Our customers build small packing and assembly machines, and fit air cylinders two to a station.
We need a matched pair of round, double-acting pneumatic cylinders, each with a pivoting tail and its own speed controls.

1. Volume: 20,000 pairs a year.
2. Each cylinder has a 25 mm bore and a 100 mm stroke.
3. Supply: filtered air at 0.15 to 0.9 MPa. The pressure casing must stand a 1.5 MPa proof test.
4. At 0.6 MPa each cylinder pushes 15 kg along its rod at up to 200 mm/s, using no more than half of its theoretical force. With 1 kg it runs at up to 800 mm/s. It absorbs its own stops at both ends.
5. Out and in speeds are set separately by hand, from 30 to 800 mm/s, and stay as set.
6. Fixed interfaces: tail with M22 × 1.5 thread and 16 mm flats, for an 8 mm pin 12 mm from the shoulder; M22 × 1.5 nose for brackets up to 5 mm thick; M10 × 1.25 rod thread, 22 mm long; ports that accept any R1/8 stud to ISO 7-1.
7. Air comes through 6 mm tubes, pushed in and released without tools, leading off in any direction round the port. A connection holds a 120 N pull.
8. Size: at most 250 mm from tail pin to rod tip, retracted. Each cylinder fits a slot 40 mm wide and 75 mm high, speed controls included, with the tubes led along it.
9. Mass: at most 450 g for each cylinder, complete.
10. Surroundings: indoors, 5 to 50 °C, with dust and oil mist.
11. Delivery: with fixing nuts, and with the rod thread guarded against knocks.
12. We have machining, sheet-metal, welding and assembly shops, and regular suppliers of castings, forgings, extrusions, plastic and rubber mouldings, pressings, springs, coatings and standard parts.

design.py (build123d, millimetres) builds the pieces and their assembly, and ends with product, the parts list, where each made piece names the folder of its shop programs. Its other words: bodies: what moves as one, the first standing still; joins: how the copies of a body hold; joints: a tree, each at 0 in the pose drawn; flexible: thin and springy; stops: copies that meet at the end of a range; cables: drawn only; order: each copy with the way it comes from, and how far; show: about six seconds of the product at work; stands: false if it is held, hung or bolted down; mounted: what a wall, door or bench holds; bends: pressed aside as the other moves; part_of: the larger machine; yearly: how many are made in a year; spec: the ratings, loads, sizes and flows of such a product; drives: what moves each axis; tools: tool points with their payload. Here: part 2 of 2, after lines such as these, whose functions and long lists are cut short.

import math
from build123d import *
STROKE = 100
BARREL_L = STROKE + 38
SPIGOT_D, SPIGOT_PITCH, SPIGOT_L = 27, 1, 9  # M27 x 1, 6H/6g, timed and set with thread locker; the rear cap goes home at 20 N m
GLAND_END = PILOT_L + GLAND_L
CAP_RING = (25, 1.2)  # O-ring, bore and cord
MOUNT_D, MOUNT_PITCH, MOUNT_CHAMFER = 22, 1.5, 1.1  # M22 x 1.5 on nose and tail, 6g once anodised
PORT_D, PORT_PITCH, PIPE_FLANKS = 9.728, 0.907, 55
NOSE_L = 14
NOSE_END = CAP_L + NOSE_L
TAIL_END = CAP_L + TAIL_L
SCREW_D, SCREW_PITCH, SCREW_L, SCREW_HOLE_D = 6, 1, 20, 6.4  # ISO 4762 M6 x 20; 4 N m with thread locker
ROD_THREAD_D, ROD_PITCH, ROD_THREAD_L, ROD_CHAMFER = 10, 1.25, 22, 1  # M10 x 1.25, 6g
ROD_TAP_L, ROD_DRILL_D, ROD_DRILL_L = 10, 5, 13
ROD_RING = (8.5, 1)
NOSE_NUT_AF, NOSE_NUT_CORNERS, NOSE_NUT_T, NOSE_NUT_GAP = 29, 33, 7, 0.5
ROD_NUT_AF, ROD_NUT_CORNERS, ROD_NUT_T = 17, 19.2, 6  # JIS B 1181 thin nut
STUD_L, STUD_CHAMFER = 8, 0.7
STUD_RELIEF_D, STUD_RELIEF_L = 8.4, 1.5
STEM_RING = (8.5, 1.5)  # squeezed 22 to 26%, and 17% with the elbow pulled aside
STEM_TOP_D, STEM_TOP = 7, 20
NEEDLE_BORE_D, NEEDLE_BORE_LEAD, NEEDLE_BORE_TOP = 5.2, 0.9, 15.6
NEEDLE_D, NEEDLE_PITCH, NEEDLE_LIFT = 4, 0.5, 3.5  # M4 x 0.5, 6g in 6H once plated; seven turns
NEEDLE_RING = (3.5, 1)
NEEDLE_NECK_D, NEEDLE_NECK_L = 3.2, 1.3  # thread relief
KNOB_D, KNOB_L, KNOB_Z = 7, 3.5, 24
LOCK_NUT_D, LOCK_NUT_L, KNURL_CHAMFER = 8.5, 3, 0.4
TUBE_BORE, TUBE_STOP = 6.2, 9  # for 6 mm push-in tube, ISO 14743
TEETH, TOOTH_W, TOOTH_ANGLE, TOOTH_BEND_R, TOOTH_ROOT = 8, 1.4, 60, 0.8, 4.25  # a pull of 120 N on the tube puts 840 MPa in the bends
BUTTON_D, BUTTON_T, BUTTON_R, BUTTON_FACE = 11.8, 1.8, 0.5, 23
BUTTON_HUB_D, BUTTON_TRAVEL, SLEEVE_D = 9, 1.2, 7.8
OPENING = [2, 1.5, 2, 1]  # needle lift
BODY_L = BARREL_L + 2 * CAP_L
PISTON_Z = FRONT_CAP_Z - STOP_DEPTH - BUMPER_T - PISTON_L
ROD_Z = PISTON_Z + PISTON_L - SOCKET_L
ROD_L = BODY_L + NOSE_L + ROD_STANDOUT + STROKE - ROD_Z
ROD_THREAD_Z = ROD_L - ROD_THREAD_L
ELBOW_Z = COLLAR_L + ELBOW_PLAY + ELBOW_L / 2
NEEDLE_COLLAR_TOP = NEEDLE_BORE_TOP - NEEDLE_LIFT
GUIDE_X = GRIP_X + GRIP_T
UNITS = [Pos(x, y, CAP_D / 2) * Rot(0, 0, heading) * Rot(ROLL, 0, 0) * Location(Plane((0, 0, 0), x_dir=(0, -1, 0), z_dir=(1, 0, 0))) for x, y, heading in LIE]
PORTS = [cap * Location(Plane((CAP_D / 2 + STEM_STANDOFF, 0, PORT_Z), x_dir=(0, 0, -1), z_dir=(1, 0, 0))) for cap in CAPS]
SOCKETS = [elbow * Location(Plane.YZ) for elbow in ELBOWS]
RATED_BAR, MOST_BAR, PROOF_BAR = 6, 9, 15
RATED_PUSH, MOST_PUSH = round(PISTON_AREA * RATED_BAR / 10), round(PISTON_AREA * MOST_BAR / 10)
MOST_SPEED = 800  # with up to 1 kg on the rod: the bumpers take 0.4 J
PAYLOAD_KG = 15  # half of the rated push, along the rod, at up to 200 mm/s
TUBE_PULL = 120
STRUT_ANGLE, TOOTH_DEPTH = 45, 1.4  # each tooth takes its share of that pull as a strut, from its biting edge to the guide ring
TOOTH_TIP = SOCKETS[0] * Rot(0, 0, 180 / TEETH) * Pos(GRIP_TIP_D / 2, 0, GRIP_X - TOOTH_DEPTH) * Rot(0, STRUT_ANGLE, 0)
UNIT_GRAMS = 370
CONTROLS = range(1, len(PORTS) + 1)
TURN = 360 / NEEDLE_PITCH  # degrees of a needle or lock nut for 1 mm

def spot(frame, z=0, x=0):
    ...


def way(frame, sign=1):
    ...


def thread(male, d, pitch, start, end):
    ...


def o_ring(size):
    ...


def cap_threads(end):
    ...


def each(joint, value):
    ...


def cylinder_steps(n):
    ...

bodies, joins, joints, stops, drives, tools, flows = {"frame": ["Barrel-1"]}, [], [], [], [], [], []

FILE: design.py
for n, unit in enumerate(UNITS, 1):
    rear, front = 2 * n - 1, 2 * n
    bodies[f"piston rings {n}"] = [f"Piston seal-{n}", f"Wear ring-{n}"]
    bodies[f"rod {n}"] = [f"{piece}-{n}" for piece in ("Rod", "Rod O-ring", "Piston", "Piston washer", "Piston screw")]
    bodies[f"rod {n}"] += [f"Bumper-{rear}", f"Bumper-{front}"]
    bodies |= {f"nose nut {n}": [f"Nose nut-{n}"], f"rod nut {n}": [f"Rod nut-{n}"], f"protector {n}": [f"Thread protector-{n}"]}
    joins += [[f"Rod bush-{n}", f"Front cap-{n}", "press"], [f"Bumper-{front}", f"Rod-{n}", "press"]]
    # The piston's rings slide in the bore, and piston and rod spin inside them; in use the rings may spin in the bore as well
    joints += [
        {"name": f"stroke {n}", "type": "slide", "on": "frame", "moves": f"piston rings {n}", "at": spot(unit, PISTON_Z), "axis": way(unit), "range": [-STROKE, 0]},
        {"name": f"rod spin {n}", "type": "hinge", "on": f"piston rings {n}", "moves": f"rod {n}", "at": spot(unit, PISTON_Z), "axis": way(unit),
         "holds_by": [f"Piston seal-{n}", f"Piston-{n}"]},
    ]
    # Both nuts lie loose on their threads until they clamp the host's bracket and rod eye; the protector is pulled off first
    nose_home = -NOSE_NUT_GAP * 360 / MOUNT_PITCH
    joints += [
        {"name": f"protector {n}", "type": "slide", "on": f"rod {n}", "moves": f"protector {n}", "at": spot(unit, ROD_Z + ROD_L), "axis": way(unit),
         "range": [0, ROD_THREAD_L + ROD_NUT_T], "comes_out": True, "holds_by": [f"Thread protector-{n}", f"Rod-{n}"]},
        {"name": f"rod nut {n}", "type": "screw", "on": f"rod {n}", "moves": f"rod nut {n}", "at": spot(unit, ROD_Z + ROD_THREAD_Z), "axis": way(unit), "pitch": ROD_PITCH,
         "range": [0, ROD_THREAD_L * 360 / ROD_PITCH], "comes_out": True, "after": {f"protector {n}": ROD_THREAD_L + ROD_NUT_T}},
        {"name": f"nose nut {n}", "type": "screw", "on": "frame", "moves": f"nose nut {n}", "at": spot(unit, BODY_L), "axis": way(unit), "pitch": MOUNT_PITCH,
         "range": [nose_home, nose_home + NOSE_L * 360 / MOUNT_PITCH], "comes_out": True},
    ]
    stops += [{"joint": f"nose nut {n}", "at": nose_home, "between": [f"Nose nut-{n}", f"Front cap-{n}"]},
              {"joint": f"stroke {n}", "at": 0, "between": [f"Bumper-{front}", f"Front cap-{n}"]},
              {"joint": f"stroke {n}", "at": -STROKE, "between": [f"Bumper-{rear}", f"Rear cap-{n}"]}]
    # Rated and peak are the push; the pull is 247 and 371 N
    drives.append({"joint": f"stroke {n}", "by": [f"Barrel-{n}", f"Piston seal-{n}"], "rated": RATED_PUSH, "peak": MOST_PUSH, "speed": MOST_SPEED, "brake": False})
    tools.append({"on": f"Rod-{n}", "at": spot(unit, ROD_Z + ROD_L), "payload_kg": PAYLOAD_KG})

for k, (port, socket, lift) in enumerate(zip(PORTS, SOCKETS, OPENING), 1):
    shut, wide_open = -lift * TURN, (NEEDLE_LIFT - lift) * TURN
    backed_off = (KNOB_Z + lift - STEM_TOP - LOCK_NUT_L) * TURN
    bodies[f"elbow {k}"] = [f"{piece}-{k}" for piece in ("Elbow", "Tube seal", "Back ring", "Grip washer", "Guide ring")]
    bodies[f"button {k}"] = [f"Release button-{k}"]
    bodies[f"needle {k}"] = [f"{piece}-{k}" for piece in ("Needle", "Needle O-ring", "Knob")]
    bodies[f"lock nut {k}"] = [f"Lock nut-{k}"]
    joins += [[f"Needle seat-{k}", f"Stem-{k}", "press"], [f"Knob-{k}", f"Needle-{k}", "press"], [f"Guide ring-{k}", f"Elbow-{k}", "snap"],
              [f"Elbow-{k}", f"Stem-{k}", "snap"], [f"Release button-{k}", f"Guide ring-{k}", "snap"]]
    # The O-rings' friction holds the elbow; the button's nose dishes the grip washer, which opens its teeth and springs back;
    # the lock nut rides on the needle, and is backed off before the needle is turned in
    joints += [
        {"name": f"swivel {k}", "type": "hinge", "on": "frame", "moves": f"elbow {k}", "at": spot(port, ELBOW_Z), "axis": way(port),
         "holds_by": [f"Stem O-ring-{2 * k}", f"Elbow-{k}"], "lifted": True},
        {"name": f"release {k}", "type": "slide", "on": f"elbow {k}", "moves": f"button {k}", "at": spot(socket, BUTTON_FACE), "axis": way(socket, -1),
         "range": [0, BUTTON_TRAVEL], "holds_by": "hand"},
        {"name": f"needle {k}", "type": "screw", "on": "frame", "moves": f"needle {k}", "at": spot(port, STEM_TOP), "axis": way(port), "pitch": NEEDLE_PITCH,
         "range": [shut, wide_open], "after": {f"lock {k}": backed_off}, "holds_by": [f"Lock nut-{k}", f"Stem-{k}"]},
        {"name": f"lock {k}", "type": "screw", "on": f"needle {k}", "moves": f"lock nut {k}", "at": spot(port, STEM_TOP), "axis": way(port), "pitch": NEEDLE_PITCH,
         "range": [0, backed_off]},
    ]
    stops += [{"joint": f"release {k}", "at": at, "between": [f"Release button-{k}", f"Guide ring-{k}"]} for at in (0, BUTTON_TRAVEL)]
    stops += [{"joint": f"needle {k}", "at": shut, "between": [f"Needle-{k}", f"Needle seat-{k}"]},
              {"joint": f"needle {k}", "at": wide_open, "between": [f"Needle-{k}", f"Stem-{k}"]},
              {"joint": f"lock {k}", "at": 0, "between": [f"Lock nut-{k}", f"Stem-{k}"]},
              {"joint": f"lock {k}", "at": backed_off, "between": [f"Lock nut-{k}", f"Knob-{k}"]}]
    # Throttled exhaust can reach 14.3 bar in the front control, so all are rated for the proof pressure
    flows.append({"of": "air", "bar": PROOF_BAR, "in": spot(port, -STUD_L - 2), "out": spot(socket, TUBE_STOP + 1), "bore": 2,
                  "open": {f"needle {k}": wide_open}, "shut": {f"lock {k}": backed_off, f"needle {k}": shut}})

BLUE, NICKEL, BLACK = "#112c42 anodised aluminium", "nickel", "black plastic"

product = {
    "name": "Round mini air cylinder 25 x 100 with pivot tail and flow controls, a pair",
    "yearly": 20000,
    "pieces": {
        "Barrel": {"folder": "barrel", "material": "aluminium 6063-T6", "finish": "#c9c6bb anodised aluminium",
                   "threads": [thread(False, SPIGOT_D, SPIGOT_PITCH, GLAND_END, SPIGOT_L), thread(False, SPIGOT_D, SPIGOT_PITCH, BARREL_L - GLAND_END, BARREL_L - SPIGOT_L)]},
        "Front cap": {"folder": "front_cap", "material": "aluminium 6061-T6", "finish": BLUE, "threads": cap_threads(NOSE_END)},
        "Rear cap": {"folder": "rear_cap", "material": "aluminium 6061-T6", "finish": BLUE, "threads": cap_threads(TAIL_END)},
        "Rod": {"folder": "rod", "material": "steel C45", "finish": "chrome",
                "threads": [thread(True, ROD_THREAD_D, ROD_PITCH, ROD_THREAD_Z, ROD_L), thread(False, SCREW_D, SCREW_PITCH, 0, ROD_TAP_L)]},
        "Piston": {"folder": "piston", "material": "aluminium 6061-T6", "finish": "aluminium"},
        "Piston seal": {"folder": "piston_seal", "material": "rubber NBR", "finish": "black rubber"},
        "Wear ring": {"folder": "wear_ring", "material": "PA6", "finish": "white plastic", "flexible": True},
        "Rod seal": {"folder": "rod_seal", "material": "rubber NBR", "finish": "black rubber"},
        "Bumper": {"folder": "bumper", "material": "TPU", "finish": "black rubber"},
        "Piston washer": {"folder": "piston_washer", "material": "free-cutting steel 11SMnPb30", "finish": "zinc steel"},
        "Nose nut": {"folder": "nose_nut", "material": "cold-heading steel C10C", "finish": NICKEL, "threads": [thread(False, MOUNT_D, MOUNT_PITCH, 0, NOSE_NUT_T)]},
        "Thread protector": {"folder": "thread_protector", "material": "TPE", "finish": "#d9650f plastic"},
        "Stem": {"folder": "stem", "material": "brass C360", "finish": NICKEL,
                 "threads": [thread(True, PORT_D, PORT_PITCH, -STUD_L, -STUD_RELIEF_L), thread(False, NEEDLE_D, NEEDLE_PITCH, NEEDLE_BORE_TOP, STEM_TOP)]},
        "Needle": {"folder": "needle", "material": "brass C360", "finish": NICKEL,
                   "threads": [thread(True, NEEDLE_D, NEEDLE_PITCH, NEEDLE_COLLAR_TOP + NEEDLE_NECK_L, KNOB_Z)]},
        "Knob": {"folder": "knob", "material": "brass C360", "finish": NICKEL},
        "Lock nut": {"folder": "lock_nut", "material": "brass C360", "finish": NICKEL, "threads": [thread(False, NEEDLE_D, NEEDLE_PITCH, 0, LOCK_NUT_L)]},
        "Needle seat": {"folder": "needle_seat", "material": "brass C360", "finish": "brass"},
        "Check seal": {"folder": "check_seal", "material": "rubber NBR", "finish": "black rubber"},
        "Elbow": {"folder": "elbow", "material": "acetal (POM)", "finish": BLACK},
        "Tube seal": {"folder": "tube_seal", "material": "rubber NBR", "finish": "black rubber"},
        "Back ring": {"folder": "back_ring", "material": "acetal (POM)", "finish": "white plastic"},
        "Grip washer": {"folder": "grip_washer", "material": "stainless spring steel 301", "finish": "stainless steel", "flexible": True},
        "Guide ring": {"folder": "guide_ring", "material": "brass C360", "finish": NICKEL},
        "Release button": {"folder": "release_button", "material": "acetal (POM)", "finish": BLACK},
        "Piston screw": {"bought": f"ISO4762 M{SCREW_D}x{SCREW_L}"},
        "Rod nut": {"bought": "thin hexagon nut M10x1.25, 17 across flats, 6 thick, JIS B 1181", "material": "steel", "finish": NICKEL, "grams": 8,
                    "threads": [thread(False, ROD_THREAD_D, ROD_PITCH, 0, ROD_NUT_T)]},
        "Rod bush": {"bought": "wrapped bronze bush with PTFE lining 10 x 12 x 10, ISO 3547", "material": "phosphor bronze", "finish": "bronze", "grams": 3},
        "Cap O-ring": o_ring(CAP_RING),
        "Rod O-ring": o_ring(ROD_RING),
        "Stem O-ring": o_ring(STEM_RING),
        "Needle O-ring": o_ring(NEEDLE_RING),
    },
    "bodies": bodies,
    "joins": joins,
    "joints": joints,
    "stops": stops,
    "bends": [[f"Grip washer-{k}", f"Release button-{k}"] for k in CONTROLS],
    "drives": drives,
    "tools": tools,
    "order": [step for n in range(1, len(UNITS) + 1) for step in cylinder_steps(n)],
    # No electrics. Filtered air at 0.15 to 0.9 MPa comes from the host's dump valve and 5/2 valve through 6 mm tubes;
    # a stop vents it. The needle opens to 5.4 mm2; with the ways behind it that leaves 2.2 mm2 effective, or 890 mm/s.
    "cables": [],
    "show": [
        {"move": {"stroke 1": -STROKE}, "seconds": 0.7},
        {"move": {"stroke 1": 0, "stroke 2": -STROKE}, "seconds": 0.7},
        {"move": {**each("lock", 360), **{f"swivel {k}": 45 if k % 2 else -45 for k in CONTROLS}}, "seconds": 0.7},
        {"move": each("needle", -180), "seconds": 0.5},
        {"move": each("lock", 180), "seconds": 0.4},
        {"move": {"stroke 1": -STROKE, "stroke 2": 0}, "seconds": 1.5},
        {"move": {"stroke 1": 0, "rod spin 2": 90}, "seconds": 1.5},
    ],
    "stands": False,
    "mounted": ["Rear cap-1", "Rear cap-2"],
    "part_of": "pneumatic machine",
    "spec": {
        "grams": len(UNITS) * UNIT_GRAMS,
        "mates": [["Front cap-1", "M22x1.5"], ["Rear cap-1", "M22x1.5"], ["Rod-1", "M10x1.25"], ["Front cap-1", "Rp1/8"], ["Rear cap-1", "Rp1/8"]],
        "flows": flows,
        "work": [{"drive": "stroke 1", "by": "fluid", "out": "stroke 1", "travel": STROKE, "newtons": round(0.7 * RATED_PUSH), "rated": RATED_PUSH}],
        "loads": [{"in": "Barrel-1", "bar": PROOF_BAR}, {"on": "Rod-1", "newtons": MOST_PUSH, "way": way(UNITS[0], -1), "at": tools[0]["at"]},
                  {"on": "Guide ring-1", "newtons": TUBE_PULL, "way": way(SOCKETS[0]), "at": spot(SOCKETS[0], GUIDE_X)},
                  {"on": "Grip washer-1", "newtons": round(TUBE_PULL / TEETH / math.cos(math.radians(STRUT_ANGLE))), "way": way(TOOTH_TIP), "at": spot(TOOTH_TIP)}],
    },
}
